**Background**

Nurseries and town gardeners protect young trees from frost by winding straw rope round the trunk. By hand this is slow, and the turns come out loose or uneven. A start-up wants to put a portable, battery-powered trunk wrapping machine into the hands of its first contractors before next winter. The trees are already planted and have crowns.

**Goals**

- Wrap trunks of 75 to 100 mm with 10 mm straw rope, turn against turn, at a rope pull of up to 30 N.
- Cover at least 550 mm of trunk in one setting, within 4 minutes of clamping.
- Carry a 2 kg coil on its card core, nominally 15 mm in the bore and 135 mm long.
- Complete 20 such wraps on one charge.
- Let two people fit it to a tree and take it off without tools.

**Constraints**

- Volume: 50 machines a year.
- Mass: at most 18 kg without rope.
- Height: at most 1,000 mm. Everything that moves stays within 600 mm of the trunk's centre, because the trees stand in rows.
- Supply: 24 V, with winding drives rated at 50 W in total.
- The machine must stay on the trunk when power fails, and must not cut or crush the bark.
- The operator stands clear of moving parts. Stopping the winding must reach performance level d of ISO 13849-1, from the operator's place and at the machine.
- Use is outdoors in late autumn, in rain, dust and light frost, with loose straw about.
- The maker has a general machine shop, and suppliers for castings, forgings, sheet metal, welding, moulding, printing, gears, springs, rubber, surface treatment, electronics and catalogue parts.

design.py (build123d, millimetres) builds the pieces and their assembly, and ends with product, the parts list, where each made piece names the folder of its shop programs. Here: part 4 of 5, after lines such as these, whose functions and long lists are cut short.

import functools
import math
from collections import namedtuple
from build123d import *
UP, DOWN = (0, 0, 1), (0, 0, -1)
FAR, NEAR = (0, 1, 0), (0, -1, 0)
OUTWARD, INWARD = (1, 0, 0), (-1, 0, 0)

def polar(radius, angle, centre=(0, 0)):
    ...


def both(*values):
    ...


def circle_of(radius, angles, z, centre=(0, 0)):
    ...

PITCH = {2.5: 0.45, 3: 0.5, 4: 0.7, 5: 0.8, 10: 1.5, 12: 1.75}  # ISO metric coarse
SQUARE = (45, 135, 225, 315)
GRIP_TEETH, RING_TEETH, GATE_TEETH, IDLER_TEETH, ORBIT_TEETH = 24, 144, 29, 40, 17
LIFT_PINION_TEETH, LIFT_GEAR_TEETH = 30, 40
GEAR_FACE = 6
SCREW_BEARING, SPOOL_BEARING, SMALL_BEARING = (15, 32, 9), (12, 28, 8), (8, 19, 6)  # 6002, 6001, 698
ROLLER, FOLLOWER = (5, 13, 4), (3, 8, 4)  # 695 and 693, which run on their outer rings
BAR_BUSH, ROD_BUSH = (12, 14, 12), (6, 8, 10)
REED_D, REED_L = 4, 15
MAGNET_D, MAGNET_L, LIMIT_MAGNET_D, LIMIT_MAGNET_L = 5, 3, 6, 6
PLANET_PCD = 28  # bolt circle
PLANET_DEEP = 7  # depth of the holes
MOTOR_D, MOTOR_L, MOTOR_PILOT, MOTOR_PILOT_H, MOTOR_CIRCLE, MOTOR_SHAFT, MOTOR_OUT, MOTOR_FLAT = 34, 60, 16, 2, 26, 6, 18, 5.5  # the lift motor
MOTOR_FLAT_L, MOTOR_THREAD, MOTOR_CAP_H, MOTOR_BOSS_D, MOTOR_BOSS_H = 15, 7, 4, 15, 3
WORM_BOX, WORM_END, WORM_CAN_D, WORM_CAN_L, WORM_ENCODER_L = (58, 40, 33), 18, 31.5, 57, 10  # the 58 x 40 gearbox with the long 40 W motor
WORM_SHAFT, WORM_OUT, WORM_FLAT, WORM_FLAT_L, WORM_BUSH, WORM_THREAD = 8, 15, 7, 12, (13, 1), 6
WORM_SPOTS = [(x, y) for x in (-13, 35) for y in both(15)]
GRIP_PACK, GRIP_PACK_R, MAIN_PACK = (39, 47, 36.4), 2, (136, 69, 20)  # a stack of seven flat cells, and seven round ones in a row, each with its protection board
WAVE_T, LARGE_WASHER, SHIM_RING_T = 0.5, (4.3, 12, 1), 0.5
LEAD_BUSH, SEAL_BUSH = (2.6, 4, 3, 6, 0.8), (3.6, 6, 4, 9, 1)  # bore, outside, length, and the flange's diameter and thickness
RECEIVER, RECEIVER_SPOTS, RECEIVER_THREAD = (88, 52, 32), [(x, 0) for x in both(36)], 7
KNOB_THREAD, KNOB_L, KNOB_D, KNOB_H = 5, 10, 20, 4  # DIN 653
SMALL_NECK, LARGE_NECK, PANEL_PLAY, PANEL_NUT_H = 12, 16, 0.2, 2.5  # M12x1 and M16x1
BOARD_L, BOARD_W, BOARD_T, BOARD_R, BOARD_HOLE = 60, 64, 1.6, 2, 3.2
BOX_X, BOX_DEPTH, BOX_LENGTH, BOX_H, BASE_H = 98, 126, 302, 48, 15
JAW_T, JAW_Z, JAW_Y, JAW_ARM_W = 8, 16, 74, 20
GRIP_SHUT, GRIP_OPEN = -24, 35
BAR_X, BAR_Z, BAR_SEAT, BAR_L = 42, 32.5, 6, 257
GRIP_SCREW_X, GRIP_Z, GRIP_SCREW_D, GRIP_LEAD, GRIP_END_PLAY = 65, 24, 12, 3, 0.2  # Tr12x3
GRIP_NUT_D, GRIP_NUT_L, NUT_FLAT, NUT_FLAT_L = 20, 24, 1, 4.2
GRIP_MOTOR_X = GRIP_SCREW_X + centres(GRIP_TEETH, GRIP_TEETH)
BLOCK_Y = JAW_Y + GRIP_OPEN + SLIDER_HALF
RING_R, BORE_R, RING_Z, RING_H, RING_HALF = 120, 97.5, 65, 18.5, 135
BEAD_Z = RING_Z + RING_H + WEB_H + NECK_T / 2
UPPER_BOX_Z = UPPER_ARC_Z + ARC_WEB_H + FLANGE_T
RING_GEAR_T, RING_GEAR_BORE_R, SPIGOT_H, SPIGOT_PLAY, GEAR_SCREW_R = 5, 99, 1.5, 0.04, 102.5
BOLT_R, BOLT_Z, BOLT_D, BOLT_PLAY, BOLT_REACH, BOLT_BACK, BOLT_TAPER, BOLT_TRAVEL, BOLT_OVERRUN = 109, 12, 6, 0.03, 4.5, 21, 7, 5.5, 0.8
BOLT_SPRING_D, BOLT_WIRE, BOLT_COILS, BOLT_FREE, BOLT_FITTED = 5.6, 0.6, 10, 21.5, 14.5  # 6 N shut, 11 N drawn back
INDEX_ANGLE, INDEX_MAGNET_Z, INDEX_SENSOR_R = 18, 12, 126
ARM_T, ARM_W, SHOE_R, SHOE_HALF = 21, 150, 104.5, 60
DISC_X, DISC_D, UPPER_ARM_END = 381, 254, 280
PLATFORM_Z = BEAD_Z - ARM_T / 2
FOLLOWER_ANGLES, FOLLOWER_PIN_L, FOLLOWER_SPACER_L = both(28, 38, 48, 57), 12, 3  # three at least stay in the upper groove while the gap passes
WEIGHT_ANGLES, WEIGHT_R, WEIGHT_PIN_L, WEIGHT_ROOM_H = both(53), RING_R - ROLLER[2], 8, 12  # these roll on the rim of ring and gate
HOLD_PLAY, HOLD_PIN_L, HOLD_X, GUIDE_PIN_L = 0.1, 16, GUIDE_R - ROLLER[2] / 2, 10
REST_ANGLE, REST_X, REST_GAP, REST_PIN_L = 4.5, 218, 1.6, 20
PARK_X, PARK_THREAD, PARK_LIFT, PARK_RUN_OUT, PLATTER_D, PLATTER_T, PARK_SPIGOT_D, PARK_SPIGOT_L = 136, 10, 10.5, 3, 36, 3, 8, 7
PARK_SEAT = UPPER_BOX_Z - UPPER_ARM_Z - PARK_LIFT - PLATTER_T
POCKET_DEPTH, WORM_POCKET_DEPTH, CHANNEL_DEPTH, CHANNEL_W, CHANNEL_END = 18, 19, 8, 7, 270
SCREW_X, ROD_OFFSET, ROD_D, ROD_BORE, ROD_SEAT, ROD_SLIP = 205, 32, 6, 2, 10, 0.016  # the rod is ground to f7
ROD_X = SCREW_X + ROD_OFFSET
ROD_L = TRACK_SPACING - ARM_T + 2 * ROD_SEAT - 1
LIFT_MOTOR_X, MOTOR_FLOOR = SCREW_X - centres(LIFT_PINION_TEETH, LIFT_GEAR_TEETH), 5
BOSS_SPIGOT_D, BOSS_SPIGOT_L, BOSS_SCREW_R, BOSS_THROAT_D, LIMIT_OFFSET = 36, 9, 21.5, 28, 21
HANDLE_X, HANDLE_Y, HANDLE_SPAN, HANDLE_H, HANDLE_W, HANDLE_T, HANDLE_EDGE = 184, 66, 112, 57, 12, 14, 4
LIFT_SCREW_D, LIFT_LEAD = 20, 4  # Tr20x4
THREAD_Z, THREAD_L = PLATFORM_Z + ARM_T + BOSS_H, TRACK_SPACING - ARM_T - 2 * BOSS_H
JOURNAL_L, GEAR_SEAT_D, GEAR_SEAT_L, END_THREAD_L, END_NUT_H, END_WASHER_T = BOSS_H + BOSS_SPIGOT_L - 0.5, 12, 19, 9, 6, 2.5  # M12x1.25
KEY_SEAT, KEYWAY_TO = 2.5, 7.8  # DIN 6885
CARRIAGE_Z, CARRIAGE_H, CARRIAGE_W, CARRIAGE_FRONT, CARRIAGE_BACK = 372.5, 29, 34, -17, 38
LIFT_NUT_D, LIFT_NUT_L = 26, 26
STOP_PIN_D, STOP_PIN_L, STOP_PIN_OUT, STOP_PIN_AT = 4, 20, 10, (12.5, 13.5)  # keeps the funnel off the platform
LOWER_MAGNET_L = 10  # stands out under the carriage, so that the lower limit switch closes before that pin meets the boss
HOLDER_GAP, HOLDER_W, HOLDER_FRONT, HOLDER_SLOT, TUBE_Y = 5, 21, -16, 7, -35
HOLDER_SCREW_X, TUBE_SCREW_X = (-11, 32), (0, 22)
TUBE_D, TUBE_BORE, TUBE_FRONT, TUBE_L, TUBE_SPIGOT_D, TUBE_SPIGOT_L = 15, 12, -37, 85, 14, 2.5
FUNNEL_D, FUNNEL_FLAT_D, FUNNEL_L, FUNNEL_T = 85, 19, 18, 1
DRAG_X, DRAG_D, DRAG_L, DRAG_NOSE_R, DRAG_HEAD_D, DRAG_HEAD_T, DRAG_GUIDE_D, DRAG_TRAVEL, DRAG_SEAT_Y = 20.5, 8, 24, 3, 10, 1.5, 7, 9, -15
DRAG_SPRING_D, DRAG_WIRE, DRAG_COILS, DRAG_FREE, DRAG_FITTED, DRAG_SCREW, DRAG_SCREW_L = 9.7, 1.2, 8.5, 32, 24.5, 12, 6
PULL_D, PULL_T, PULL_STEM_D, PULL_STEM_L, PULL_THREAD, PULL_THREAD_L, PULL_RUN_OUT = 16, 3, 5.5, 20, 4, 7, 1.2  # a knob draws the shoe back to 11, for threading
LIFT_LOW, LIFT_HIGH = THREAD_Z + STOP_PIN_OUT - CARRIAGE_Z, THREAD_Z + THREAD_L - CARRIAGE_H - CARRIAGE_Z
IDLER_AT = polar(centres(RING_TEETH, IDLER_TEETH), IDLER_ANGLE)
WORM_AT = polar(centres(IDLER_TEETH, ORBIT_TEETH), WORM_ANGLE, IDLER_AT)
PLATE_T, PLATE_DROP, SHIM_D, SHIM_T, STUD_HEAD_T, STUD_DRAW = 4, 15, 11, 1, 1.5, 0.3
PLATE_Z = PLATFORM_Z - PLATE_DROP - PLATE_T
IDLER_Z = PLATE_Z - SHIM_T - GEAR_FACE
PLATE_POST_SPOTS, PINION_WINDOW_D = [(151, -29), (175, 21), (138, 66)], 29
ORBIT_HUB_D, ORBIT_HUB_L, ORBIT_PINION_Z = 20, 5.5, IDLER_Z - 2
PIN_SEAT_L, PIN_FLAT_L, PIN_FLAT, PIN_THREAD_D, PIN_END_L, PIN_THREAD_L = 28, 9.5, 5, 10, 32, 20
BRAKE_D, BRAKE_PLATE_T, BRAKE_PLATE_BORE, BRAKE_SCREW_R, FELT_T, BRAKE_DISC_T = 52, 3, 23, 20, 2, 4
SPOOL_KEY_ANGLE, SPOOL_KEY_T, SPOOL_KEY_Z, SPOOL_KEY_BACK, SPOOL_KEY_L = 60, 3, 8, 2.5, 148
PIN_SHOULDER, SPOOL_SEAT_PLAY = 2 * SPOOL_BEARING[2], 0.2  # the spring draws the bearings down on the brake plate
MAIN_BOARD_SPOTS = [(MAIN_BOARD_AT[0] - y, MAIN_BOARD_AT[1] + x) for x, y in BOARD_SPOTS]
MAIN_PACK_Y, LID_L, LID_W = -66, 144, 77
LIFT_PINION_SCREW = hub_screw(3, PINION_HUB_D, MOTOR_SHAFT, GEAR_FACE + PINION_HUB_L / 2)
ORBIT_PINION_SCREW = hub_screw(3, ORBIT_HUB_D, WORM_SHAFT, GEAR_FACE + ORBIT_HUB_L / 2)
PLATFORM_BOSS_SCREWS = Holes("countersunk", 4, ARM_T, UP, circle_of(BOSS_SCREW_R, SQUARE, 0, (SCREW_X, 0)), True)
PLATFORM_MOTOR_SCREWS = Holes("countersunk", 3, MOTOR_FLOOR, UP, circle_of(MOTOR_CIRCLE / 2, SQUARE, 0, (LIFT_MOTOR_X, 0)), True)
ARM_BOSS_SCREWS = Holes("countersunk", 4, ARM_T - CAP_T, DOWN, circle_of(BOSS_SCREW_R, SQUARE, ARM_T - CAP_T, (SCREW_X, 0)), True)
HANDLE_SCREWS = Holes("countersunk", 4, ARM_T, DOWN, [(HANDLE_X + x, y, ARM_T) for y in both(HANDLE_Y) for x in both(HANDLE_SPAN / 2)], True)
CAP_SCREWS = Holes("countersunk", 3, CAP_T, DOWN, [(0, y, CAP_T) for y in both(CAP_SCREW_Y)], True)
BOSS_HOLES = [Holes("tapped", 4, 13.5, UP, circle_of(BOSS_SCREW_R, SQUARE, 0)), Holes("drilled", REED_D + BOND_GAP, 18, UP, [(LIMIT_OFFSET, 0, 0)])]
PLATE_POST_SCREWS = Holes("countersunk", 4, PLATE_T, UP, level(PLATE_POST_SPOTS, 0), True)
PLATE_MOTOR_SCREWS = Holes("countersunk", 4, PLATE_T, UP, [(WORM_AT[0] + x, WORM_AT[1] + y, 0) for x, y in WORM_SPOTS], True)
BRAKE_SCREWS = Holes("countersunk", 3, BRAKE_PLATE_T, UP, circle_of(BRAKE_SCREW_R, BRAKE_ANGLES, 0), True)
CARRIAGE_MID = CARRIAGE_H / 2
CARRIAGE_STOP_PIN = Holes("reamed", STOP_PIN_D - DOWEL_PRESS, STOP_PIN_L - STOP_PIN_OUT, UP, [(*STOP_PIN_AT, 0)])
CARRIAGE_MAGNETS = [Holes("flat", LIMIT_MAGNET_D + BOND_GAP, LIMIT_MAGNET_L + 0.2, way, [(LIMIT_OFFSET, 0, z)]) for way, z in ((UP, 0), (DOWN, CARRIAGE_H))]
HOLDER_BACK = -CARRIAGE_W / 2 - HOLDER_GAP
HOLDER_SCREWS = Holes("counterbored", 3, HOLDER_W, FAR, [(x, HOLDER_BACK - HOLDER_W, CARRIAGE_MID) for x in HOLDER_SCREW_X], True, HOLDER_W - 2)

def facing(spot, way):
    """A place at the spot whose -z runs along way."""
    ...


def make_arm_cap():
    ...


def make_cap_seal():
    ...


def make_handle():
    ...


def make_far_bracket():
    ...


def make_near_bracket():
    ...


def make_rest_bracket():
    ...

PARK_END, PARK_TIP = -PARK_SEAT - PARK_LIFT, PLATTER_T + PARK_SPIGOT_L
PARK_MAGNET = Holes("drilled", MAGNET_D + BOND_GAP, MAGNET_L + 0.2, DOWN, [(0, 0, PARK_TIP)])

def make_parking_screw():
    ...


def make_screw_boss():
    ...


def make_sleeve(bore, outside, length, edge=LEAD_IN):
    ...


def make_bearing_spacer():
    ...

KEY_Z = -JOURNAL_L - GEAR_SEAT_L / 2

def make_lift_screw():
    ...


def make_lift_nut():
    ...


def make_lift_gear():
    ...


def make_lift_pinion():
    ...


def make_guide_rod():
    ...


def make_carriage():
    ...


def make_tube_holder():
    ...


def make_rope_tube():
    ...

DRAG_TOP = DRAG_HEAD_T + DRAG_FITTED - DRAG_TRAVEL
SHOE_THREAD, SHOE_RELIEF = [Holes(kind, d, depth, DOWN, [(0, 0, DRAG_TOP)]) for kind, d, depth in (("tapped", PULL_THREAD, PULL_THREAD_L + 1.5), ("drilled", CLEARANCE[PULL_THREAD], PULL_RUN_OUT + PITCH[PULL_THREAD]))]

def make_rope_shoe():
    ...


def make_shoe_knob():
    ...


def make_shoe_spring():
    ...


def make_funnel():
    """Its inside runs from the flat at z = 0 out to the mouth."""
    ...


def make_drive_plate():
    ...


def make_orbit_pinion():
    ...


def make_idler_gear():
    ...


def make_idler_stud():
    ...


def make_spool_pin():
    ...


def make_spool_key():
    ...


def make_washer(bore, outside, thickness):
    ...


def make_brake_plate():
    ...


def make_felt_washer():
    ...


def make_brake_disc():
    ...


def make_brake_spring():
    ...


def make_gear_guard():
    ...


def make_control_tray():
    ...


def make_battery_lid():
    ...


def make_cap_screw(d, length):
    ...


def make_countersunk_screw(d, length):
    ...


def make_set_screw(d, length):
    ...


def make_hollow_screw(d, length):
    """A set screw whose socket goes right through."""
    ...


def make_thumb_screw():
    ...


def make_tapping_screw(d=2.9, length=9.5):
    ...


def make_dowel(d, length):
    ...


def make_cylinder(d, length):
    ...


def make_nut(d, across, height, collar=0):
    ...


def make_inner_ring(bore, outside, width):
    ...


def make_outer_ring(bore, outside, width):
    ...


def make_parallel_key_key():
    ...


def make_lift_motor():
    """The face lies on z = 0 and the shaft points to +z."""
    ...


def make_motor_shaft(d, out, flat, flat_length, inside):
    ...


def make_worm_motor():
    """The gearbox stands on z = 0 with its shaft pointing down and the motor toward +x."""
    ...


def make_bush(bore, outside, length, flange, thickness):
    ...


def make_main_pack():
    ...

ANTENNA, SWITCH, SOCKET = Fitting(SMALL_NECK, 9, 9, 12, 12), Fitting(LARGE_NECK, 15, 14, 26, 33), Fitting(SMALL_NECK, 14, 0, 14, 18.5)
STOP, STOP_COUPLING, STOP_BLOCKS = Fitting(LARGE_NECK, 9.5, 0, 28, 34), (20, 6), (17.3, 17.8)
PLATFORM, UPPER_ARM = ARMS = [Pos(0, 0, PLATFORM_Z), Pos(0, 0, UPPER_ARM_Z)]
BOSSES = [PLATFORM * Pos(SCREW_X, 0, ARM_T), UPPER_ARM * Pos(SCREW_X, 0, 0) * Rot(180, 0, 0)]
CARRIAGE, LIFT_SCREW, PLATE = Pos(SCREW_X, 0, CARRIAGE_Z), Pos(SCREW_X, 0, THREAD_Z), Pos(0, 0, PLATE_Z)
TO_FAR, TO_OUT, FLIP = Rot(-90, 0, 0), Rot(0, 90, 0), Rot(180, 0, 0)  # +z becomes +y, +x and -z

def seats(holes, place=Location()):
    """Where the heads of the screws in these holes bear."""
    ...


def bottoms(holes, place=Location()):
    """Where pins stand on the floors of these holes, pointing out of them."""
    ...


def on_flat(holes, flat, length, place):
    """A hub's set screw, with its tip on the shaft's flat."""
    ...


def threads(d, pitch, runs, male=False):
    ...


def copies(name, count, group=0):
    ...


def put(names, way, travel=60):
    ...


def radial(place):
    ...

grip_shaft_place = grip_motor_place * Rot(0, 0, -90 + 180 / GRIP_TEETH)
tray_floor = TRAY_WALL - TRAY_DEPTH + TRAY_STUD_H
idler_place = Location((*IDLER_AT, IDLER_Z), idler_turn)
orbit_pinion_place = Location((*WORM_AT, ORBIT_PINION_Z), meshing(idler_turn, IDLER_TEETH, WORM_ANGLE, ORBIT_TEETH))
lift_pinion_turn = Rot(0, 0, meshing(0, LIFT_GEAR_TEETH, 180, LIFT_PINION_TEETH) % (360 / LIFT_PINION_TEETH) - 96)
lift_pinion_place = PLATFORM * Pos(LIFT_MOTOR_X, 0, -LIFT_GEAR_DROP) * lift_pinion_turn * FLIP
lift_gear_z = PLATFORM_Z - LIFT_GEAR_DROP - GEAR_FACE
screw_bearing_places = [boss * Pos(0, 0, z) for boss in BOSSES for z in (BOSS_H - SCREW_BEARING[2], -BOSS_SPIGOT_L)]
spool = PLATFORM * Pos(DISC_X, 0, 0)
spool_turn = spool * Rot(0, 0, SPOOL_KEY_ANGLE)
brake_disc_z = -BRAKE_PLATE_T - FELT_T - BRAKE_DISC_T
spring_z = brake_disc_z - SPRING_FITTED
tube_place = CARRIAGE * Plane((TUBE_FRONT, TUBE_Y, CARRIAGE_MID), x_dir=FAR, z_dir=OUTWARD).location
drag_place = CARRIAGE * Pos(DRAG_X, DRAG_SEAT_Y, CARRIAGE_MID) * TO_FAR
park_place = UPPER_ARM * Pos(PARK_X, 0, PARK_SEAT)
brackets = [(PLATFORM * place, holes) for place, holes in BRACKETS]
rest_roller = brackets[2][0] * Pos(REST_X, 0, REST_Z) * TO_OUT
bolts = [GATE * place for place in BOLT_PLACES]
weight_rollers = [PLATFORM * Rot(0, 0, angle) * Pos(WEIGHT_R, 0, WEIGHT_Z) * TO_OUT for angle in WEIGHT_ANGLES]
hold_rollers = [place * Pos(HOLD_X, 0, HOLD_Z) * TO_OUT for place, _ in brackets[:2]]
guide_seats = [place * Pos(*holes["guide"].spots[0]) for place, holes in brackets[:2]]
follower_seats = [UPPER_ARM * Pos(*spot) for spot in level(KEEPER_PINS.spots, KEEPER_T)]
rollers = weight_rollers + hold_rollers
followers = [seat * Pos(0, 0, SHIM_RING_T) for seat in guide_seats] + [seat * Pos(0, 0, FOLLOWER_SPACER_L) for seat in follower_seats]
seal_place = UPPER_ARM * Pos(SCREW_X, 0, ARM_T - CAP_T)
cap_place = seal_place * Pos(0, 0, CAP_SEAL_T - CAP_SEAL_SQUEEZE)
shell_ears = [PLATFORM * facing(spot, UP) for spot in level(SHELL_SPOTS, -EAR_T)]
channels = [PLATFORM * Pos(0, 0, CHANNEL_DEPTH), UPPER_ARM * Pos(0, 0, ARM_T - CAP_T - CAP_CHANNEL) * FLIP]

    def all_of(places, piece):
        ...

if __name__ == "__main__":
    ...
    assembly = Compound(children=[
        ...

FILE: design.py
        *all_of(weight_rollers, make_dowel(ROLLER[0], WEIGHT_PIN_L)),  # Weight roller pin
        *all_of([place * Pos(0, 0, ROLLER[2]) for place in weight_rollers], make_washer(ROLLER[0] + 0.1, 7, SHIM_RING_T)),  # Weight roller shim
        *all_of(hold_rollers, make_dowel(ROLLER[0], HOLD_PIN_L)),  # Hold-down pin
        *all_of(rollers, make_inner_ring(*ROLLER)),  # Roller bearing inner ring
        *all_of(rollers, make_outer_ring(*ROLLER)),  # Roller bearing outer ring
        *all_of([place * Pos(0, 0, FOLLOWER[2] - GUIDE_PIN_L) for place in followers[:2]], make_dowel(FOLLOWER[0], GUIDE_PIN_L)),  # Guide roller pin
        *all_of([place * Pos(0, 0, FOLLOWER[2] - FOLLOWER_PIN_L) for place in followers[2:]], make_dowel(FOLLOWER[0], FOLLOWER_PIN_L)),  # Follower pin
        *all_of(guide_seats, make_washer(FOLLOWER[0] + 0.1, 5, SHIM_RING_T)),  # Follower shim
        *all_of(follower_seats, make_washer(FOLLOWER[0] + 0.1, 5, FOLLOWER_SPACER_L)),  # Follower spacer
        *all_of(followers, make_inner_ring(*FOLLOWER)),  # Follower bearing inner ring
        *all_of(followers, make_outer_ring(*FOLLOWER)),  # Follower bearing outer ring
        brackets[0][0] * make_far_bracket(),  # Far bracket-1
        brackets[1][0] * make_near_bracket(),  # Near bracket-1
        brackets[2][0] * make_rest_bracket(),  # Rest bracket-1
        rest_roller * make_dowel(SMALL_BEARING[0], REST_PIN_L),  # Rest pin-1
        rest_roller * Pos(0, 0, SMALL_BEARING[2]) * make_washer(SMALL_BEARING[0] + 0.1, SHIM_D, SHIM_T),  # Rest shim-1
        rest_roller * make_inner_ring(*SMALL_BEARING),  # Rest bearing inner ring-1
        rest_roller * make_outer_ring(*SMALL_BEARING),  # Rest bearing outer ring-1
        *all_of([seat for place, holes in brackets for seat in seats(holes["screw"], place)], make_cap_screw(4, 30)),  # Bracket screw
        *all_of([floor for place, holes in brackets for floor in bottoms(holes["dowels"], place)], make_dowel(3, 8)),  # Bracket dowel
        park_place * make_parking_screw(),  # Parking screw-1
        park_place * Pos(0, 0, PARK_END) * FLIP * make_thumb_screw(),  # Parking knob-1
        *all_of(bottoms(PARK_MAGNET, park_place), make_cylinder(MAGNET_D, MAGNET_L)),  # Parking magnet
        *all_of([UPPER_ARM * Pos(HANDLE_X, y, 0) * Rot(90, 0, 0) for y in both(HANDLE_Y)], make_handle()),  # Handle
        *all_of(seats(HANDLE_SCREWS, UPPER_ARM), make_countersunk_screw(4, 30)),  # Handle screw
        seal_place * make_cap_seal(),  # Cap seal-1
        cap_place * make_arm_cap(),  # Arm cap-1
        *all_of(seats(CAP_SCREWS, cap_place), make_countersunk_screw(3, 10)),  # Cap screw
        *all_of(BOSSES, make_screw_boss()),  # Screw boss
        *all_of(seats(PLATFORM_BOSS_SCREWS, PLATFORM) + seats(ARM_BOSS_SCREWS, UPPER_ARM), make_countersunk_screw(4, 30)),  # Boss screw
        *all_of([boss * Pos(LIMIT_OFFSET, 0, BOSS_HOLES[1].depth - REED_L) for boss in BOSSES], make_cylinder(REED_D, REED_L)),  # Limit switch
        *all_of(screw_bearing_places, make_inner_ring(*SCREW_BEARING)),  # Screw bearing inner ring
        *all_of(screw_bearing_places, make_outer_ring(*SCREW_BEARING)),  # Screw bearing outer ring
        *all_of([boss * Pos(0, 0, SCREW_BEARING[2] - BOSS_SPIGOT_L) for boss in BOSSES], make_bearing_spacer()),  # Bearing spacer
        LIFT_SCREW * make_lift_screw(),  # Lift screw-1
        LIFT_SCREW * Pos(GEAR_SEAT_D / 2 - KEY_SEAT, 0, KEY_Z) * Rot(0, 90, 0) * make_parallel_key_key(),  # Lift key-1
        Pos(SCREW_X, 0, lift_gear_z) * make_lift_gear(),  # Lift gear-1
        UPPER_ARM * Pos(SCREW_X, 0, BOSS_SPIGOT_L) * make_washer(13, 24, END_WASHER_T),  # End washer-1
        *all_of([Pos(SCREW_X, 0, lift_gear_z - END_NUT_H), UPPER_ARM * Pos(SCREW_X, 0, BOSS_SPIGOT_L + END_WASHER_T)], make_nut(GEAR_SEAT_D, 18, END_NUT_H)),  # End nut
        PLATFORM * Pos(LIFT_MOTOR_X, 0, MOTOR_FLOOR) * FLIP * make_lift_motor(),  # Lift motor-1
        PLATFORM * Pos(LIFT_MOTOR_X, 0, MOTOR_FLOOR) * lift_pinion_turn * FLIP * make_motor_shaft(MOTOR_SHAFT, MOTOR_OUT, MOTOR_FLAT, MOTOR_FLAT_L, 2 * MOTOR_THREAD),  # Lift motor shaft-1
        *all_of(seats(PLATFORM_MOTOR_SCREWS, PLATFORM), make_countersunk_screw(3, 10)),  # Lift motor screw
        lift_pinion_place * make_lift_pinion(),  # Lift pinion-1
        on_flat(LIFT_PINION_SCREW, MOTOR_FLAT - MOTOR_SHAFT / 2, 5, lift_pinion_place) * make_set_screw(3, 5),  # Pinion set screw-1
        PLATFORM * Pos(ROD_X, 0, ARM_T - ROD_SEAT) * make_guide_rod(),  # Guide rod-1
        CARRIAGE * make_carriage(),  # Carriage-1
        CARRIAGE * Rot(0, 0, 90) * make_lift_nut(),  # Lift nut-1
        *all_of(bottoms(CARRIAGE_STOP_PIN, CARRIAGE), make_dowel(STOP_PIN_D, STOP_PIN_L)),  # Stop pin
        CARRIAGE * facing((0, LIFT_NUT_D / 2 - NUT_FLAT + 5, CARRIAGE_MID), NEAR) * make_set_screw(4, 5),  # Lift nut set screw-1
        *all_of([CARRIAGE * Pos(ROD_OFFSET, 0, z) for z in (0, CARRIAGE_H - ROD_BUSH[2])], make_sleeve(ROD_BUSH[0] + 0.03, *ROD_BUSH[1:], 0.3)),  # Rod bush
        *all_of(bottoms(CARRIAGE_MAGNETS[0], CARRIAGE), make_cylinder(LIMIT_MAGNET_D, LOWER_MAGNET_L)),  # Lower limit magnet
        *all_of(bottoms(CARRIAGE_MAGNETS[1], CARRIAGE), make_cylinder(LIMIT_MAGNET_D, LIMIT_MAGNET_L)),  # Carriage magnet
        drag_place * make_rope_shoe(),  # Rope shoe-1
        drag_place * Pos(0, 0, DRAG_HEAD_T) * make_shoe_spring(),  # Shoe spring-1

        drag_place * Pos(0, 0, DRAG_HEAD_T + DRAG_FITTED + DRAG_SCREW_L) * make_hollow_screw(DRAG_SCREW, DRAG_SCREW_L),  # Shoe set screw-1
        drag_place * Pos(0, 0, DRAG_TOP) * make_shoe_knob(),  # Shoe knob-1
        CARRIAGE * make_tube_holder(),  # Tube holder-1
        *all_of([CARRIAGE * Pos(x, HOLDER_BACK, CARRIAGE_MID) * TO_FAR for x in HOLDER_SCREW_X], make_washer(3.2, 6, HOLDER_GAP)),  # Holder spacer
        *all_of(seats(HOLDER_SCREWS, CARRIAGE), make_cap_screw(3, 12)),  # Holder screw
        tube_place * make_rope_tube(),  # Rope tube-1
        tube_place * Pos(0, 0, TUBE_L + FUNNEL_T) * make_funnel(),  # Funnel-1
        *all_of([CARRIAGE * facing((x, TUBE_Y, CARRIAGE_MID - TUBE_D / 2 - 6), UP) for x in TUBE_SCREW_X], make_set_screw(4, 6)),  # Tube set screw

        PLATE * make_drive_plate(),  # Drive plate-1
        *all_of([PLATE * Pos(*spot, PLATE_T) for spot in PLATE_POST_SPOTS], make_washer(4.3, 8, PLATE_DROP)),  # Plate spacer
        *all_of(seats(PLATE_POST_SCREWS, PLATE), make_countersunk_screw(4, 30)),  # Plate screw
        PLATE * Pos(*WORM_AT, PLATE_T) * make_worm_motor(),  # Orbit motor-1
        orbit_pinion_place * Pos(0, 0, PLATE_Z + PLATE_T - ORBIT_PINION_Z) * FLIP * make_motor_shaft(WORM_SHAFT, WORM_OUT, WORM_FLAT, WORM_FLAT_L, WORM_BOX[2] - 3),  # Orbit motor shaft-1
        *all_of(seats(PLATE_MOTOR_SCREWS, PLATE), make_countersunk_screw(4, 8)),  # Orbit motor screw
        orbit_pinion_place * make_orbit_pinion(),  # Orbit pinion-1
        on_flat(ORBIT_PINION_SCREW, WORM_FLAT - WORM_SHAFT / 2, 5, orbit_pinion_place) * make_set_screw(3, 5),  # Pinion set screw-2
        idler_place * make_idler_gear(),  # Idler gear-1
        idler_place * make_inner_ring(*SMALL_BEARING),  # Idler bearing inner ring-1
        idler_place * make_outer_ring(*SMALL_BEARING),  # Idler bearing outer ring-1
        idler_place * make_idler_stud(),  # Idler stud-1
        idler_place * Pos(0, 0, GEAR_FACE) * make_washer(SMALL_BEARING[0] + 0.1, SHIM_D, SHIM_T),  # Idler shim-1
        PLATE * Pos(*IDLER_AT, PLATE_T) * make_washer(*LARGE_WASHER),  # Idler washer-1
        PLATE * Pos(*IDLER_AT, PLATE_T + LARGE_WASHER[2]) * make_cap_screw(4, 8),  # Idler screw-1
        PLATE * Pos(*polar(INDEX_SENSOR_R, INDEX_ANGLE)) * make_cylinder(REED_D, REED_L),  # Index switch-1
        PLATFORM * make_gear_guard(),  # Gear guard-1

        spool_turn * Pos(0, 0, PIN_SHOULDER) * make_spool_pin(),  # Spool pin-1
        spool_turn * Pos(0, 0, PIN_SHOULDER + SPOOL_KEY_Z) * Rot(90, 0, 0) * make_spool_key(),  # Spool key-1
        *all_of([spool, spool * Pos(0, 0, SPOOL_BEARING[2])], make_inner_ring(*SPOOL_BEARING)),  # Spool bearing inner ring
        *all_of([spool, spool * Pos(0, 0, SPOOL_BEARING[2])], make_outer_ring(*SPOOL_BEARING)),  # Spool bearing outer ring
        spool * Pos(0, 0, -BRAKE_PLATE_T) * make_brake_plate(),  # Brake plate-1
        *all_of(seats(BRAKE_SCREWS, spool * Pos(0, 0, -BRAKE_PLATE_T)), make_countersunk_screw(3, 10)),  # Brake plate screw
        spool * Pos(0, 0, brake_disc_z + BRAKE_DISC_T) * make_felt_washer(),  # Felt washer-1
        spool_turn * Pos(0, 0, brake_disc_z) * make_brake_disc(),  # Brake disc-1
        spool * Pos(0, 0, spring_z) * make_brake_spring(),  # Brake spring-1
        spool * Pos(0, 0, spring_z - 2) * make_washer(10.5, 20, 2),  # Spring washer-1
        spool * Pos(0, 0, spring_z - 2) * FLIP * make_nut(PIN_THREAD_D, 16, 8.4, 3),  # Tension nut-1

        PLATFORM * make_control_tray(),  # Control tray-1
        *all_of([PLATFORM * Pos(*spot, tray_floor + BOARD_T) for spot in MAIN_BOARD_SPOTS], make_tapping_screw()),  # Tray board screw
        PLATFORM * Pos(DISC_X, MAIN_PACK_Y, POCKET_DEPTH - MAIN_PACK[2]) * make_main_pack(),  # Main battery-1
        PLATFORM * make_battery_lid(),  # Battery lid-1
        *all_of(shell_ears, make_washer(4.3, 9, WAVE_T)),  # Shell washer
        *all_of([ear * Pos(0, 0, WAVE_T) for ear in shell_ears], make_cap_screw(4, 12)),  # Shell screw
        *all_of([channel * Pos(x, 0, 0) for channel in channels for x in (SCREW_X + LIMIT_OFFSET, ROD_X)], make_bush(*LEAD_BUSH)),  # Lead bush
    ])

    # ============================================================ What the pieces are
    def made(name, material, finish):
        return {name: {"folder": name.lower().replace(" ", "_"), "material": material, "finish": finish}}

    def bought(name, what, finish, material, grams, **more):
        return {name: {"bought": what, "finish": finish, "material": material, "grams": grams, **more}}

    def face_threads(circle, depth):
        return threads(3, PITCH[3], [((x, y, 0), (x, y, -depth)) for x, y, _ in circle_of(circle / 2, SQUARE, 0)])

    def neck_thread(fitting):
        return threads(fitting.neck, 1, [((0, 0, -fitting.neck_length), (0, 0, 0))], True)

    pieces = {}
    for material, finish, names in [
        ("aluminium 6061-T6", "light grey anodised aluminium", ["Gripper base", "Lower cover", "Upper cover", "Drive block", "Idle block", "Far slider", "Near slider", "Upper arc",
                                                                "Platform", "Upper arm", "Keeper", "Far bracket", "Near bracket", "Rest bracket", "Arm cap", "Drawer lid", "Screw boss", "Carriage", "Tube holder", "Handle"]),
        ("aluminium 7075-T6", "light grey anodised aluminium", ["Jaw", "Lower ring", "Gate"]), ("structural steel S355", "zinc steel", ["Saddle", "Drive plate"]),
        ("steel C45", "zinc steel", ["Grip gear", "Ring gear", "Gate gear", "Lift gear", "Lift pinion", "Orbit pinion", "Idler gear"]),
        ("stainless steel 304", "stainless steel", ["Lower bead rail", "Upper bead rail", "Gib", "Rope tube", "Funnel", "Rope shoe", "Shoe spring", "Spool pin", "Spool key", "Brake plate", "Brake disc",
                                                    "Brake spring", "Bearing spacer", "Idler stud", "Parking screw", "Gate bolt", "Bolt spring", "Shoe knob"]),
        ("phosphor bronze", "bronze", ["Slipper", "Gate bush"]), ("felt", "grey felt", ["Felt washer"]),
        ("rubber CR", "light grey rubber", ["Jaw liner", "Cap seal", "Lead seal"]), ("foam", "dark grey rubber", ["Drawer gasket"]),
        ("PA12", "light grey plastic", ["Gear guard", "Control tray", "Battery lid", "Drawer"]), ("FR4", "green", ["Control board", "Gripper board"]),
    ]:
        for name in names:
            pieces |= made(name, material, finish)
    pieces["Parking screw"]["threads"] = threads(PARK_THREAD, PITCH[PARK_THREAD], [((0, 0, PARK_END), (0, 0, -PARK_RUN_OUT))], True)
    pieces["Shoe knob"]["threads"] = threads(PULL_THREAD, PITCH[PULL_THREAD], [((0, 0, -PULL_THREAD_L), (0, 0, -PULL_RUN_OUT))], True)
    pieces["Rope shoe"]["threads"] = threads(PULL_THREAD, PITCH[PULL_THREAD], [((0, 0, DRAG_TOP - PULL_RUN_OUT), (0, 0, DRAG_TOP - SHOE_THREAD.depth))])
    pieces["Upper arm"]["threads"] = threads(PARK_THREAD, PITCH[PARK_THREAD], [((PARK_X, 0, 0), (PARK_X, 0, PARK_SEAT - PARK_RUN_OUT))])
    for what, names in {
        "ISO4762 M2.5x10": ["Ring gear screw", "Gate gear screw", "Upper rail screw"], "ISO4762 M2.5x20": ["Lower rail screw"],
        "ISO4762 M3x10": ["Grip motor screw"], "ISO4762 M3x12": ["Holder screw"], "ISO4762 M3x40": ["Cover screw"],
        "ISO4762 M4x8": ["Idler screw"], "ISO4762 M4x12": ["Shell screw"], "ISO4762 M4x20": ["Saddle screw"], "ISO4762 M4x30": ["Bracket screw"],
        "ISO7380 M3x8": ["Drawer screw", "Receiver screw"], "DIN137 M3": ["Drawer washer", "Receiver washer"], "DIN137 M4": ["Shell washer"], "INSERT M3x4": ["Lid insert"],
        "ISO10642 M3x6": ["Gib screw", "Lid screw"], "ISO10642 M3x10": ["Cap screw", "Lift motor screw", "Brake plate screw"],
        "ISO10642 M4x8": ["Orbit motor screw"], "ISO10642 M4x10": ["Saddle foot screw", "Arc screw"], "ISO10642 M4x12": ["Block screw", "Keeper screw"],
        "ISO10642 M4x20": ["Jaw screw"], "ISO10642 M4x25": ["Rib screw"], "ISO10642 M4x30": ["Boss screw", "Plate screw", "Handle screw"],
        "ISO4026 M3x5": ["Pinion set screw"], "ISO4026 M4x5": ["Lift nut set screw"], "ISO4026 M4x6": ["Grip gear set screw", "Tube set screw"], "ISO4026 M4x8": ["Grip nut set screw"],
        "TAPPING 2.9x6.5": ["Board screw"], "TAPPING 2.9x9.5": ["Tray board screw"], "ISO4035 M12x1.25": ["End nut"], "ISO7089 M12": ["End washer"], "ISO7089 M10": ["Spring washer"], "ISO7040 M10": ["Tension nut"],
        "ISO2338 2x8": ["Cover dowel"], "ISO2338 3x8": ["Block dowel", "Saddle dowel", "Arc dowel", "Rail dowel", "Gate gear dowel", "Bracket dowel"], "ISO2338 3x10": ["Guide roller pin"],
        "ISO2338 3x12": ["Follower pin"], "ISO2338 3x22": ["Bolt pin"], "ISO2338 4x20": ["Stop pin"], "ISO2338 5x8": ["Weight roller pin"], "ISO2338 5x16": ["Hold-down pin"], "ISO2338 8x20": ["Rest pin"],
        "MAGNET 3x8": ["Bolt magnet"], "MAGNET 5x3": ["Slider magnet", "Index magnet", "Parking magnet"], "MAGNET 6x6": ["Carriage magnet"], "MAGNET 6x10": ["Lower limit magnet"],
        "BEARING 695": ["Roller bearing inner ring", "Roller bearing outer ring"],
        "BEARING 698": ["Grip bearing inner ring", "Grip bearing outer ring", "Idler bearing inner ring", "Idler bearing outer ring", "Rest bearing inner ring", "Rest bearing outer ring"],
        "BEARING 6001": ["Spool bearing inner ring", "Spool bearing outer ring"],
    }.items():
        pieces |= {name: {"bought": what} for name in names}
    GRIP_SET = "lead screw set Tr12x3, stainless, right and left hand, ends machined, with two bronze nuts"
    LIFT_SET = "lead screw set Tr20x4, blackened stainless, right hand, ends machined, with bronze nut"
    GRIP_DRIVE = "planetary gear motor 36 mm, 24 V, 110 rpm, 1.5 N m, encoder, IP65, with lead"
    LIFT_DRIVE = "planetary gear motor 34 mm, 24 V 10 W, 80 rpm, 0.7 N m, encoder, IP65, with lead"
    ORBIT_DRIVE = "worm gear motor 24 V 40 W, 150 rpm, 1 N m, 58 x 40, shaft 8 mm, encoder"
    STOP_UNIT = "emergency stop button 16 mm, 30 mm head, twist release, 2 NC, 5 A"
    REED = "reed switch sensor 4 x 15, potted, with lead"
    FOLLOWER_UNIT = "sealed stainless ball bearing 693, 3 x 8 x 4"
    SCREW_BEARING_UNIT = "sealed ball bearing 6002-2RS, 15 x 32 x 9"
    HANDSET_UNIT = "safety radio handset 868 MHz, PL d, IP65, with emergency stop, seven hold-to-run keys, one of them guarded, and its own cells"
    screw_end = -JOURNAL_L - GEAR_SEAT_L
    for piece in [
        bought("Grip screw", GRIP_SET, "stainless steel", "stainless steel 303", 175), bought("Grip nut", GRIP_SET, "bronze", "bronze", 42),
        bought("Lift screw", LIFT_SET, "blackened steel", "stainless steel 303", 1390, threads=threads(GEAR_SEAT_D, 1.25, [
            ((0, 0, screw_end - END_THREAD_L), (0, 0, screw_end + 2)), ((0, 0, THREAD_L + JOURNAL_L), (0, 0, THREAD_L + JOURNAL_L + END_THREAD_L))], True)),
        bought("Lift nut", LIFT_SET, "bronze", "bronze", 55),
        bought("Grip motor gearbox", GRIP_DRIVE, "steel", "steel and zinc", 181.7, threads=face_threads(PLANET_PCD, PLANET_DEEP)),
        bought("Grip motor", GRIP_DRIVE, "grey zinc steel", "zinc steel", 227), bought("Grip motor shaft", GRIP_DRIVE, "steel", "steel C45", 11),
        bought("Lift motor", LIFT_DRIVE, "zinc steel", "steel and zinc", 210, threads=face_threads(MOTOR_CIRCLE, MOTOR_THREAD)), bought("Lift motor shaft", LIFT_DRIVE, "steel", "steel C45", 7),
        bought("Orbit motor", ORBIT_DRIVE, "zinc alloy", "zinc alloy", 410, threads=threads(4, PITCH[4], [((x, y, 0), (x, y, WORM_THREAD)) for x, y in WORM_SPOTS])),
        bought("Orbit motor shaft", ORBIT_DRIVE, "steel", "steel C45", 17),
        bought("Guide bar", "hardened and ground shaft 12 h6 x 257, chromed", "chrome", "hardened shaft steel", 228),
        bought("Guide rod", f"hardened and ground hollow shaft 6 f7 x 2 x {ROD_L}, hard chromed", "chrome", "hardened shaft steel", 142),
        bought("Follower bearing inner ring", FOLLOWER_UNIT, "stainless steel", "stainless steel 440C", 0.25), bought("Follower bearing outer ring", FOLLOWER_UNIT, "stainless steel", "stainless steel 440C", 0.55),
        bought("Screw bearing inner ring", SCREW_BEARING_UNIT, "steel", "bearing steel 100Cr6", 10), bought("Screw bearing outer ring", SCREW_BEARING_UNIT, "steel", "bearing steel 100Cr6", 20),
        bought("Follower shim", "shim ring 3 x 5 x 0.5, stainless", "stainless steel", "stainless steel", 0.05), bought("Follower spacer", "spacer ring 3 x 5 x 3, stainless", "stainless steel", "stainless steel", 0.3),
        bought("Weight roller shim", "shim ring 5 x 7 x 0.5, stainless", "stainless steel", "stainless steel", 0.07),
        bought("Gate pin", "bullet-nosed locating pin 4 m6 x 14, stainless", "stainless steel", "stainless steel", 1.2),
        bought("Shoe set screw", "hollow lock screw M12 x 6, hexagon socket 6 right through, stainless", "stainless steel", "stainless steel", 3,
               threads=threads(DRAG_SCREW, PITCH[DRAG_SCREW], [((0, 0, -DRAG_SCREW_L), (0, 0, 0))], True)),
        bought("Parking knob", "knurled thumb screw DIN653 M5 x 10, stainless", "stainless steel", "stainless steel", 11, threads=threads(KNOB_THREAD, PITCH[KNOB_THREAD], [((0, 0, -KNOB_L), (0, 0, 0))], True)),
        bought("Release key", "hexagon key 3 mm, arms 63 and 20, stainless", "stainless steel", "stainless steel", 5),
        bought("Sealing bush", "rubber cable grommet, push-in, 3.6 x 6 x 4, flange 9", "black rubber", "rubber CR", 0.2),
        bought("Socket cap", "rubber sealing cap for a DC socket, with tether", "black rubber", "rubber CR", 0.6),
        bought("Safety receiver", "safety radio receiver 868 MHz, PL d, 24 V, 88 x 52 x 32, two channels with two force-guided relays 6 A, serial output for the keys", "black plastic", "PBT", 160,
               threads=threads(3, PITCH[3], [((x, y, 0), (x, y, RECEIVER_THREAD)) for x, y in RECEIVER_SPOTS])),
        bought("Handset", HANDSET_UNIT, "yellow plastic", "pa6", 145), bought("Handset emergency stop", HANDSET_UNIT, "red plastic", "pa6", 5),
        bought("Bar bush", "wrapped composite bush 12 x 14 x 12", "tin-plated steel", "mild steel strip with sintered bronze and PTFE lining", 3.7),
        bought("Rod bush", "wrapped composite bush 6 x 8 x 10", "tin-plated steel", "mild steel strip with sintered bronze and PTFE lining", 1.7),
        bought("Lift key", "parallel key DIN6885 A 4 x 4 x 10, steel C45", "steel", "steel C45", 1.15),
        bought("Lead bush", "nylon shoulder bush 2.6 x 4 x 3, flange 6", "white plastic", "PA6", 0.1),
        bought("Idler washer", "large or penny washer ISO7093 M4, 12 x 1, zinc steel", "zinc steel", "mild steel", 0.77),
        *[bought(name, "shim ring 8 x 11 x 1", "steel", "steel", 0.3) for name in ("Idler shim", "Rest shim")],
        bought("Holder spacer", "aluminium round spacer M3 x 5, plain, outside 6", "aluminium", "aluminium", 0.3),
        bought("Plate spacer", "aluminium round spacer M4 x 15, plain, outside 8", "aluminium", "aluminium", 1.4),
        *[bought(f"{name} switch", REED, "black plastic", "PBT", 1) for name in ("Open", "Limit", "Index", "Parking", "Gate")],
        bought("Gripper battery", "Li-polymer battery pack 24 V 0.75 Ah, 7 cells 603535, with protection board, thermistor and two plugged leads", "blue plastic", "PVC", 120),
        bought("Main battery", "Li-ion battery pack 24 V 3 Ah, 7 cells 18650, with protection board and thermistor", "blue plastic", "PVC", 360),
        bought("Antenna", "stub antenna 868 MHz and 2.4 GHz, panel mount M12, IP67, with two U.FL leads", "light grey plastic", "ASA", 12, threads=neck_thread(ANTENNA)),
        bought("Gripper antenna", "stub antenna 2.4 GHz, panel mount M12, IP67, with U.FL lead", "light grey plastic", "ASA", 11, threads=neck_thread(ANTENNA)),
        bought("Main switch", "latching push button switch 16 mm, IP65, 36 V 5 A", "stainless steel", "stainless steel", 14, threads=neck_thread(SWITCH)),
        bought("Charging socket", "DC barrel socket, panel 5.5 x 2.5, M12, 30 V 5 A", "black plastic", "pa6, glass-filled", 3, threads=neck_thread(SOCKET)),
        bought("Emergency stop button", STOP_UNIT, "red plastic", "pa6", 11, threads=neck_thread(STOP)), bought("Emergency stop contacts", STOP_UNIT, "grey plastic", "pa6", 5),
        bought("Small panel nut", "hex lock nut M12x1, 15 across flats, 2.5 high", "nickel", "brass, nickel-plated", 1.7, threads=threads(SMALL_NECK, 1, [((0, 0, 0), (0, 0, PANEL_NUT_H))])),
        bought("Large panel nut", "hex lock nut M16x1, 19 across flats, 2.5 high", "nickel", "brass, nickel-plated", 2.3, threads=threads(LARGE_NECK, 1, [((0, 0, 0), (0, 0, PANEL_NUT_H))])),
    ]:
        pieces |= piece

    # ============================================================ Bodies, joints and drives
    def hinge(name, on, at, axis=UP, **more):
        return {"name": name, "type": "hinge", "on": on, "moves": name, "at": list(at), "axis": list(axis), **more}

    def pairs(firsts, second, how):
        return [[first, second, how] for first in firsts]

    parked, gate_free = 360 * PARK_LIFT / PITCH[PARK_THREAD], {f"{hand} gate bolt": BOLT_TRAVEL for hand in ("near", "far")}
    bodies = {
        "frame": ["Gripper base-1"],  # the two grippers with their tracks are one body only through the trunk that they clamp
        "platform": ["Platform-1", "Upper arm-1", "Arm cap-1", "Guide rod-1", "Lift motor-1", "Drive plate-1", "Orbit motor-1", "Idler stud-1", "Idler shim-1", "Idler bearing inner ring-1", "Index switch-1",
                     "Idler washer-1", "Idler screw-1", "Gear guard-1", "Brake plate-1", "Felt washer-1", "Control tray-1", "Control board-1", "Main battery-1", "Battery lid-1", "Antenna-1", "Main switch-3", "Charging socket-3",
                     "Emergency stop button-1", "Emergency stop contacts-1", "Small panel nut-3", "Small panel nut-6", "Large panel nut-3", "Large panel nut-4",
                     "Far bracket-1", "Near bracket-1", "Rest bracket-1", "Rest pin-1", "Rest shim-1", "Rest bearing inner ring-1", "Cap seal-1", "Sealing bush-1", "Safety receiver-1", "Socket cap-3",
                     *[copy for name, count in [("Handle", 2), ("Handle screw", 4), ("Keeper", 2), ("Keeper screw", 8), ("Weight roller pin", 2), ("Weight roller shim", 2), ("Hold-down pin", 2), ("Roller bearing inner ring", 4),
                                                ("Guide roller pin", 2), ("Follower pin", 8), ("Follower shim", 2), ("Follower spacer", 8), ("Follower bearing inner ring", 10), ("Bracket screw", 3), ("Bracket dowel", 6),
                                                ("Receiver washer", 2), ("Receiver screw", 2), ("Cap screw", 2), ("Screw boss", 2), ("Boss screw", 8), ("Limit switch", 2),
                                                ("Screw bearing outer ring", 4), ("Lift motor screw", 4), ("Plate spacer", 3), ("Plate screw", 3), ("Orbit motor screw", 4),
                                                ("Spool bearing outer ring", 2), ("Brake plate screw", 3), ("Tray board screw", 4), ("Shell washer", 12), ("Shell screw", 12), ("Lead bush", 4)] for copy in copies(name, count)]],
        "carriage": ["Carriage-1", "Lift nut-1", "Lift nut set screw-1", "Stop pin-1", "Tube holder-1", "Rope tube-1", "Funnel-1", "Shoe spring-1", "Shoe set screw-1",
                     "Lower limit magnet-1", "Carriage magnet-1", *copies("Rod bush", 2), *copies("Holder spacer", 2), *copies("Holder screw", 2), *copies("Tube set screw", 2)],
        "rope shoe": ["Rope shoe-1", "Shoe knob-1"],
        "rest roller": ["Rest bearing outer ring-1"],
        "parking screw": ["Parking screw-1", "Parking knob-1", "Parking magnet-1"],
        "lift screw": ["Lift screw-1", "Lift key-1", "Lift gear-1", "End washer-1", *copies("End nut", 2), *copies("Screw bearing inner ring", 4), *copies("Bearing spacer", 2)],
        "lift motor": ["Lift motor shaft-1", "Lift pinion-1", "Pinion set screw-1"],
        "idler": ["Idler gear-1", "Idler bearing outer ring-1"],
        "orbit motor": ["Orbit motor shaft-1", "Orbit pinion-1", "Pinion set screw-2"],
        "spool": ["Spool pin-1", "Spool key-1", "Brake disc-1", "Brake spring-1", "Spring washer-1", "Tension nut-1", *copies("Spool bearing inner ring", 2)],
        "gate": ["Gate-1", "Gate gear-1", *copies("Bolt spring", 2), *copies("Gate gear screw", 3), *copies("Gate gear dowel", 2)],
        **{name: [f"Gate bolt-{n}", f"Bolt pin-{n}", f"Bolt magnet-{n}"] for n, name in enumerate(gate_free, 1)},
    }
    joints = [
        {"name": "orbit", "type": "hinge", "on": "frame", "moves": "platform", "at": [0, 0, BEAD_Z], "axis": UP},
        {"name": "lift", "type": "slide", "on": "platform", "moves": "carriage", "at": [SCREW_X, 0, CARRIAGE_Z], "axis": UP, "range": [LIFT_LOW, LIFT_HIGH]},
        hinge("lift screw", "platform", (SCREW_X, 0, THREAD_Z)), hinge("lift motor", "platform", (LIFT_MOTOR_X, 0, PLATFORM_Z)),
        hinge("idler", "platform", (*IDLER_AT, IDLER_Z)), hinge("orbit motor", "platform", (*WORM_AT, PLATE_Z)),
        hinge("spool", "platform", (DISC_X, 0, PLATFORM_Z), holds_by=["Felt washer-1", "Brake disc-1"]),
        {"name": "rope shoe", "type": "slide", "on": "carriage", "moves": "rope shoe", "at": list(drag_place.position), "axis": FAR, "range": [0, DRAG_TRAVEL]},
        {"name": "parking screw", "type": "screw", "on": "platform", "moves": "parking screw", "at": list(park_place.position), "axis": UP, "pitch": PITCH[PARK_THREAD], "range": [0, parked]},
        hinge("rest roller", "platform", rest_roller.position, Plane(rest_roller).z_dir),
        *[{"name": name, "type": "slide", "on": "gate", "moves": name, "at": list(bolt.position), "axis": list(Plane(bolt).z_dir), "range": [0, BOLT_TRAVEL]} for name, bolt in zip(gate_free, bolts)],
        {"name": "gate", "type": "slide", "on": "frame", "moves": "gate", "at": [-GEAR_SCREW_R, 0, RING_Z], "axis": UP, "range": [0, 45], "after": gate_free, "lifts_off": True, "comes_out": True},
    ]
    # Each train is listed from its joint back to its motor; the power flows the other way
    couples = [
        {"follows": "lift screw", "drive": "lift", "ratio": -360 / LIFT_LEAD, "between": ["Lift screw-1", "Lift nut-1"], "unit": True},
        {"follows": "lift motor", "drive": "lift screw", "ratio": -LIFT_GEAR_TEETH / LIFT_PINION_TEETH, "between": ["Lift pinion-1", "Lift gear-1"]},
        {"follows": "idler", "drive": "orbit", "ratio": RING_TEETH / IDLER_TEETH, "between": ["Idler gear-1", "Ring gear-1"]},  # for a fifth of each turn it runs on the gate gear
        {"follows": "orbit motor", "drive": "idler", "ratio": -IDLER_TEETH / ORBIT_TEETH, "between": ["Orbit pinion-1", "Idler gear-1"]},
    ]
    stops = [{"joint": "lift", "at": LIFT_LOW, "between": ["Stop pin-1", "Screw boss-1"]}, {"joint": "lift", "at": LIFT_HIGH, "between": ["Carriage-1", "Screw boss-2"]},
             {"joint": "gate", "at": 0, "between": ["Gate-1", "Lower ring-1"]},
             {"joint": "rope shoe", "at": 0, "between": ["Rope shoe-1", "Carriage-1"]}, {"joint": "rope shoe", "at": DRAG_TRAVEL, "between": ["Rope shoe-1", "Shoe set screw-1"]},
             {"joint": "parking screw", "at": 0, "between": ["Parking screw-1", "Upper arm-1"]}, {"joint": "parking screw", "at": parked, "between": ["Parking knob-1", "Upper arm-1"]}]
    springs = [{"copy": "Shoe spring-1", "from": ["rope shoe", list((drag_place * Pos(0, 0, DRAG_HEAD_T)).position)], "to": ["carriage", list((drag_place * Pos(0, 0, DRAG_HEAD_T + DRAG_FITTED)).position)]}]
    for n, (name, bolt) in enumerate(zip(gate_free, bolts), 1):
        stops += [{"joint": name, "at": 0, "between": [f"Gate bolt-{n}", f"Gate bush-{n}"]}, {"joint": name, "at": BOLT_TRAVEL, "between": [f"Bolt pin-{n}", "Gate-1"]}]
        springs.append({"copy": f"Bolt spring-{n}", "from": [name, list((bolt * Pos(0, 0, BOLT_BACK)).position)], "to": ["gate", list((bolt * Pos(0, 0, BOLT_BACK + BOLT_FITTED)).position)]})
    # Orbit: 1 N m x 144 / 17 x 0.95 at 150 rpm. Lift: 0.7 N m x 40 / 30 on a lead of 4 at 30 per cent. Grip: 1.5 N m on a lead of 3 at 33 per cent, shared by two jaws that rub on their bar.
    drives = [{"joint": "orbit", "by": ["Orbit motor-1", "Orbit motor shaft-1"], "rated": 8, "peak": 14, "speed": 105, "brake": True},
              {"joint": "lift", "by": ["Lift motor-1", "Lift motor shaft-1"], "rated": 400, "peak": 600, "speed": 4, "brake": True}]
    # Set screws, end nuts and machine screws without a wave washer are fitted with thread lock, but not those of the drawers' lids; gears and lead screws are greased, and the tracks run dry
    joins = [
        *pairs(copies("Saddle dowel", 2), "Lower cover-1", "press"), *pairs(copies("Rail dowel", 2), "Lower ring-1", "press"), *pairs(copies("Rail dowel", 2, 1), "Upper arc-1", "press"),
        *pairs(copies("Arc dowel", 2), "Upper arc-1", "press"), *pairs(copies("Gate gear dowel", 2), "Gate gear-1", "press"), *pairs(copies("Gate pin", 2), "Lower ring-1", "press"),
        ["Index magnet-1", "Lower ring-1", "glue"], *pairs(["Lower limit magnet-1", "Carriage magnet-1"], "Carriage-1", "glue"), ["Stop pin-1", "Carriage-1", "press"], ["Index switch-1", "Drive plate-1", "glue"],
        *pairs(copies("Weight roller pin", 2), "Platform-1", "press"), *pairs(copies("Follower pin", 8), "Keeper-2", "press"), *pairs(copies("Rod bush", 2), "Carriage-1", "press"),
        *[[ring, pin, "press"] for ring, pin in zip(copies("Roller bearing inner ring", 4) + copies("Follower bearing inner ring", 10),
                                                    copies("Weight roller pin", 2) + copies("Hold-down pin", 2) + copies("Guide roller pin", 2) + copies("Follower pin", 8))],  # with retaining compound
        ["Parking magnet-1", "Parking screw-1", "glue"], ["Parking switch-1", "Gripper base-2", "glue"],
        ["Sealing bush-1", "Platform-1", "glue"], *pairs(["Rest pin-1", *copies("Bracket dowel", 2, 2)], "Rest bracket-1", "press"), ["Rest bearing inner ring-1", "Rest pin-1", "press"],
        *pairs(copies("Gate switch", 2), "Lower ring-1", "glue"), *pairs(copies("Gate bush", 2), "Lower ring-1", "glue"),  # the bushes set on their bolts, with the gate clamped down
        *[[f"Socket cap-{k}", f"Charging socket-{k}", "press"] for k in (1, 2, 3)],
        ["Guide rod-1", "Platform-1", "glue"], ["Guide rod-1", "Upper arm-1", "glue"],  # retaining compound, which sets with the column upright, so that the screw's bearings have no end play left
        ["Felt washer-1", "Brake plate-1", "glue"],
        ["Funnel-1", "Rope tube-1", "solder"], ["Spool key-1", "Spool pin-1", "solder"],  # brazed with silver under a torch
        ["Idler bearing outer ring-1", "Idler gear-1", "press"],  # with retaining compound
        *pairs(copies("Spool bearing inner ring", 2), "Spool pin-1", "press"),
    ]
    for k in range(2):
        joins += [[f"Limit switch-{k + 1}", f"Screw boss-{k + 1}", "glue"], *pairs(copies("Screw bearing outer ring", 2, k), f"Screw boss-{k + 1}", "press"),
                  *pairs(copies("Lead bush", 2, k), ("Platform-1", "Upper arm-1")[k], "glue"),
                  [f"Bolt pin-{k + 1}", f"Gate bolt-{k + 1}", "press"], [f"Bolt magnet-{k + 1}", f"Gate bolt-{k + 1}", "glue"]]
    for k, bracket in enumerate(("Far bracket-1", "Near bracket-1")):
        joins += pairs([f"Hold-down pin-{k + 1}", f"Guide roller pin-{k + 1}", *copies("Bracket dowel", 2, k)], bracket, "press")
    for kind, places in (("Roller", rollers), ("Follower", followers)):
        for n, place in enumerate(places, 1):
            name = f"{kind.lower()} {n}"
            bodies[name] = [f"{kind} bearing outer ring-{n}"]
            joints.append(hinge(name, "platform", place.position, Plane(place).z_dir))

    def bearing(kind, n):
        return [f"{kind} bearing inner ring-{n}", f"{kind} bearing outer ring-{n}"]

    shoe_fittings = [[step for n, place in enumerate(weight_rollers, 1) for step in (
        put(bearing("Roller", n), DOWN), put(f"Weight roller shim-{n}", DOWN), put(f"Weight roller pin-{n}", Plane(place).z_dir))],
        [put("Parking screw-1", UP), put("Parking magnet-1", UP)]]
    order = [{"group": "upper keeper", "steps": [{"put": ["Keeper-2"]}, put(copies("Follower pin", 8), DOWN), put(copies("Follower spacer", 8), UP),
                                                 *[put(bearing("Follower", n), UP) for n in range(3, 11)]]}]
    for k, hand in enumerate(("far", "near")):
        inward = -Plane(hold_rollers[k]).z_dir
        order.append({"group": f"{hand} bracket", "steps": [
            {"put": [f"{hand.title()} bracket-1"]}, put(copies("Bracket dowel", 2, k), UP), put(f"Guide roller pin-{k + 1}", UP), put(f"Follower shim-{k + 1}", UP), put(bearing("Follower", k + 1), UP),
            put(f"Hold-down pin-{k + 1}", inward), put(bearing("Roller", k + 3), inward)]})
    for k, where in enumerate(("lower", "upper")):
        def one(name):
            return f"{name}-{k + 1}"

        def some(name, count):
            return copies(name, count, k)

        z, grip, screw, motor = k * UPPER_BOX_Z, f"{where} grip", f"{where} grip screw", f"{where} grip motor"
        gears, inner, outer = some("Grip gear", 2), some("Grip bearing inner ring", 2), some("Grip bearing outer ring", 2)
        bodies[screw] = [one("Grip screw"), gears[0], some("Grip gear set screw", 2)[0], *inner]
        bodies[motor] = [one("Grip motor shaft"), gears[1], some("Grip gear set screw", 2)[1]]
        joints += [hinge(screw, "frame", (BOX_X + GRIP_SCREW_X, 0, z + GRIP_Z), FAR), hinge(motor, "frame", (BOX_X + GRIP_MOTOR_X, BLOCK_Y, z + GRIP_Z), FAR)]
        drives.append({"joint": grip, "by": [one("Grip motor"), one("Grip motor shaft")], "rated": 600, "peak": 900, "speed": 5.5, "brake": True})
        for j, (side, hand, block) in enumerate(((1, "far", one("Drive block")), (-1, "near", one("Idle block")))):
            n, body, carrier = 2 * k + j, f"{where} {hand} jaw", one(f"{hand.title()} slider")
            joint, nut, bushes, liners = grip if side > 0 else body, f"Grip nut-{n + 1}", copies("Bar bush", 2, n), copies("Jaw liner", 2, n)
            bodies[body] = [carrier, nut, f"Grip nut set screw-{n + 1}", f"Jaw-{n + 1}", f"Slipper-{n + 1}", *liners, *bushes, *copies("Jaw screw", 2, n), *[one("Slider magnet")] * j]
            joints.append({"name": joint, "type": "slide", "on": "frame", "moves": body, "at": [BOX_X + BAR_X, side * JAW_Y, z + BAR_Z], "axis": [0, side, 0], "range": [GRIP_SHUT, GRIP_OPEN]})
            stops += [{"joint": joint, "at": GRIP_OPEN, "between": [carrier, block]}, {"joint": joint, "at": GRIP_SHUT, "between": [carrier, f"{where.title()} cover-1"]}]
            joins += [*pairs(bushes, carrier, "press"), *pairs(liners, f"Jaw-{n + 1}", "glue"), [outer[j], block, "press"]]
            order.append({"group": body, "steps": [
                {"put": [carrier]}, put(bushes[0], (0, side, 0)), put(bushes[1], (0, -side, 0)), put(nut, (0, side, 0)), put(f"Grip nut set screw-{n + 1}", UP), *[put(one("Slider magnet"), NEAR)] * j,
                put(f"Jaw-{n + 1}", DOWN), put(f"Slipper-{n + 1}", DOWN), put(copies("Jaw screw", 2, n), DOWN), put(liners, (0, -side, 0))]})
        couples += [{"follows": screw, "drive": grip, "ratio": -360 / GRIP_LEAD, "between": [one("Grip screw"), some("Grip nut", 2)[0]], "unit": True},
                    {"follows": f"{where} near jaw", "drive": screw, "ratio": -GRIP_LEAD / 360, "between": [some("Grip nut", 2)[1], one("Grip screw")], "unit": True},
                    {"follows": motor, "drive": screw, "ratio": -1, "between": gears[::-1]}]
        joins += [*pairs(some("Block dowel", 4), one("Gripper base"), "press"), *pairs(inner, one("Grip screw"), "press"),
                  *pairs(some("Cover dowel", 2), one("Gripper base"), "glue"),  # the wall is too thin for a press fit
                  [one("Open switch"), one("Idle block"), "glue"], [one("Slider magnet"), one("Near slider"), "glue"],
                  *pairs(some("Lid insert", 3), one("Drawer"), "press"), [one("Release key"), one("Drawer"), "press"], [one("Drawer gasket"), one("Drawer lid"), "glue"]]
        order += [
            {"group": f"{where} cartridge", "steps": [
                {"put": [one("Grip screw")]}, put(f"@{where} far jaw", FAR, 140), put(f"@{where} near jaw", NEAR, 140), put(one("Guide bar"), FAR, 260),
                put([inner[0], outer[0]], FAR), put([inner[1], outer[1]], NEAR), put(one("Drive block"), FAR), put(one("Idle block"), NEAR), put(one("Open switch"), NEAR),
                {"put": [one("Grip motor gearbox"), one("Grip motor"), one("Grip motor shaft")], "path": [[0, -25, 0], [60, 0, 0]]}, put(some("Grip motor screw", 4), FAR),
                put(gears[0], FAR), put(gears[1], FAR), put(some("Grip gear set screw", 2)[0], UP), put(some("Grip gear set screw", 2)[1], radial(grip_shaft_place)),
                put(some("Gib", 2), INWARD)]},  # they lie on the slippers' toes and go down with them
            # The leads are plugged in and laid in their seal while the drawer stands open behind the box; then the lid goes on, and the drawer slides in
            {"group": f"{where} lid", "steps": [{"put": [one("Drawer lid")]}, put(one("Drawer gasket"), DOWN)]},
            {"group": f"{where} drawer", "steps": [
                {"put": [one("Drawer")]}, put(some("Lid insert", 3), UP), put(one("Gripper board"), UP), put(some("Board screw", 4), UP),
                put(one("Gripper antenna"), OUTWARD), put(one("Small panel nut"), INWARD, 10), put(one("Main switch"), OUTWARD), put(one("Large panel nut"), INWARD, 31),
                put(one("Charging socket"), OUTWARD), put(f"Small panel nut-{k + 4}", INWARD, 20), put(one("Socket cap"), OUTWARD), put(one("Release key"), NEAR, 70),
                put(one("Gripper battery"), UP), put(one("Lead seal"), UP), put(f"@{where} lid", UP), put(some("Lid screw", 3), UP)]},
            {"group": f"{where} gripper", "steps": [
                {"put": [one("Gripper base")]}, put(some("Cover dowel", 2), UP), put(some("Block dowel", 4), DOWN), *[put("Parking switch-1", UP)] * k,
                put(f"@{where} cartridge", UP), put(some("Block screw", 4), DOWN), put(some("Gib screw", 6), UP)]},
            {"group": f"{where} boss", "steps": [
                {"put": [one("Screw boss")]}, put([some("Screw bearing inner ring", 2)[0], some("Screw bearing outer ring", 2)[0]], (UP, DOWN)[k]), put(one("Bearing spacer"), (DOWN, UP)[k]),
                put([some("Screw bearing inner ring", 2)[1], some("Screw bearing outer ring", 2)[1]], (DOWN, UP)[k]), put(one("Limit switch"), (DOWN, UP)[k])]},
            {"group": f"{where} shoe", "steps": [
                {"put": [("Platform-1", "Upper arm-1")[k]]}, put(some("Lead bush", 2), (DOWN, UP)[k]), *shoe_fittings[k],
                put(f"{where.title()} bead rail-1", DOWN), put(("Keeper-1", "@upper keeper")[k], DOWN), put(some("Keeper screw", 4), DOWN), *[put("Parking knob-1", DOWN)] * k,
                put(f"@{where} boss", (UP, DOWN)[k]), put(some("Boss screw", 4), (DOWN, UP)[k]),
                *[put(copies("Handle", 2), DOWN), put(copies("Handle screw", 4), UP)] * k]},
        ]

    order += [
        {"group": "rope guide", "steps": [{"put": ["Rope tube-1"]}, put("Funnel-1", OUTWARD)]},
        {"group": "carriage", "steps": [
            {"put": ["Carriage-1"]}, put("Rod bush-1", DOWN), put("Rod bush-2", UP), put("Lower limit magnet-1", DOWN), put("Carriage magnet-1", UP), put("Stop pin-1", DOWN), put("Lift nut-1", DOWN), put("Lift nut set screw-1", FAR),
            put(copies("Holder spacer", 2), NEAR), put("Tube holder-1", NEAR), put(copies("Holder screw", 2), NEAR), put("@rope guide", OUTWARD, 100), put(copies("Tube set screw", 2), DOWN),
            put("Rope shoe-1", FAR), put("Shoe spring-1", FAR), put("Shoe set screw-1", FAR), put("Shoe knob-1", FAR)]},
        {"group": "orbit motor", "steps": [{"put": ["Orbit motor-1", "Orbit motor shaft-1"]}, put("Orbit pinion-1", DOWN), put("Pinion set screw-2", radial(orbit_pinion_place))]},
        {"group": "idler", "steps": [{"put": ["Idler gear-1"]}, put(["Idler bearing inner ring-1", "Idler bearing outer ring-1"], DOWN), put("Idler stud-1", DOWN), put("Idler shim-1", UP)]},
        {"group": "orbit drive", "steps": [{"put": ["Drive plate-1"]}, put("Index switch-1", UP), put("@orbit motor", UP), put(copies("Orbit motor screw", 4), DOWN),
                                           put("@idler", DOWN), put("Idler washer-1", UP), put("Idler screw-1", UP)]},
        {"group": "tray", "steps": [
            {"put": ["Control tray-1"]}, put("Antenna-1", OUTWARD), put("Small panel nut-3", INWARD, 20), put("Charging socket-3", FAR), put("Small panel nut-6", NEAR, 20),
            put("Emergency stop button-1", FAR), put("Large panel nut-4", NEAR, 30), put("Main switch-3", FAR), put("Large panel nut-3", NEAR, 35), put("Emergency stop contacts-1", NEAR, 30),
            put("Socket cap-3", FAR), put("Safety receiver-1", UP), put(copies("Receiver washer", 2), DOWN), put(copies("Receiver screw", 2), DOWN), put("Control board-1", UP), put(copies("Tray board screw", 4), UP)]},
        {"group": "rest bracket", "steps": [
            {"put": ["Rest bracket-1"]}, put(copies("Bracket dowel", 2, 2), UP), *[put(names, -Plane(rest_roller).z_dir) for names in ("Rest pin-1", "Rest shim-1", bearing("Rest", 1))]]},
        *[{"group": name, "steps": [{"put": [f"Gate bolt-{n}"]}, put(f"Bolt magnet-{n}", -Plane(bolt).z_dir)]} for n, (name, bolt) in enumerate(zip(gate_free, bolts), 1)],
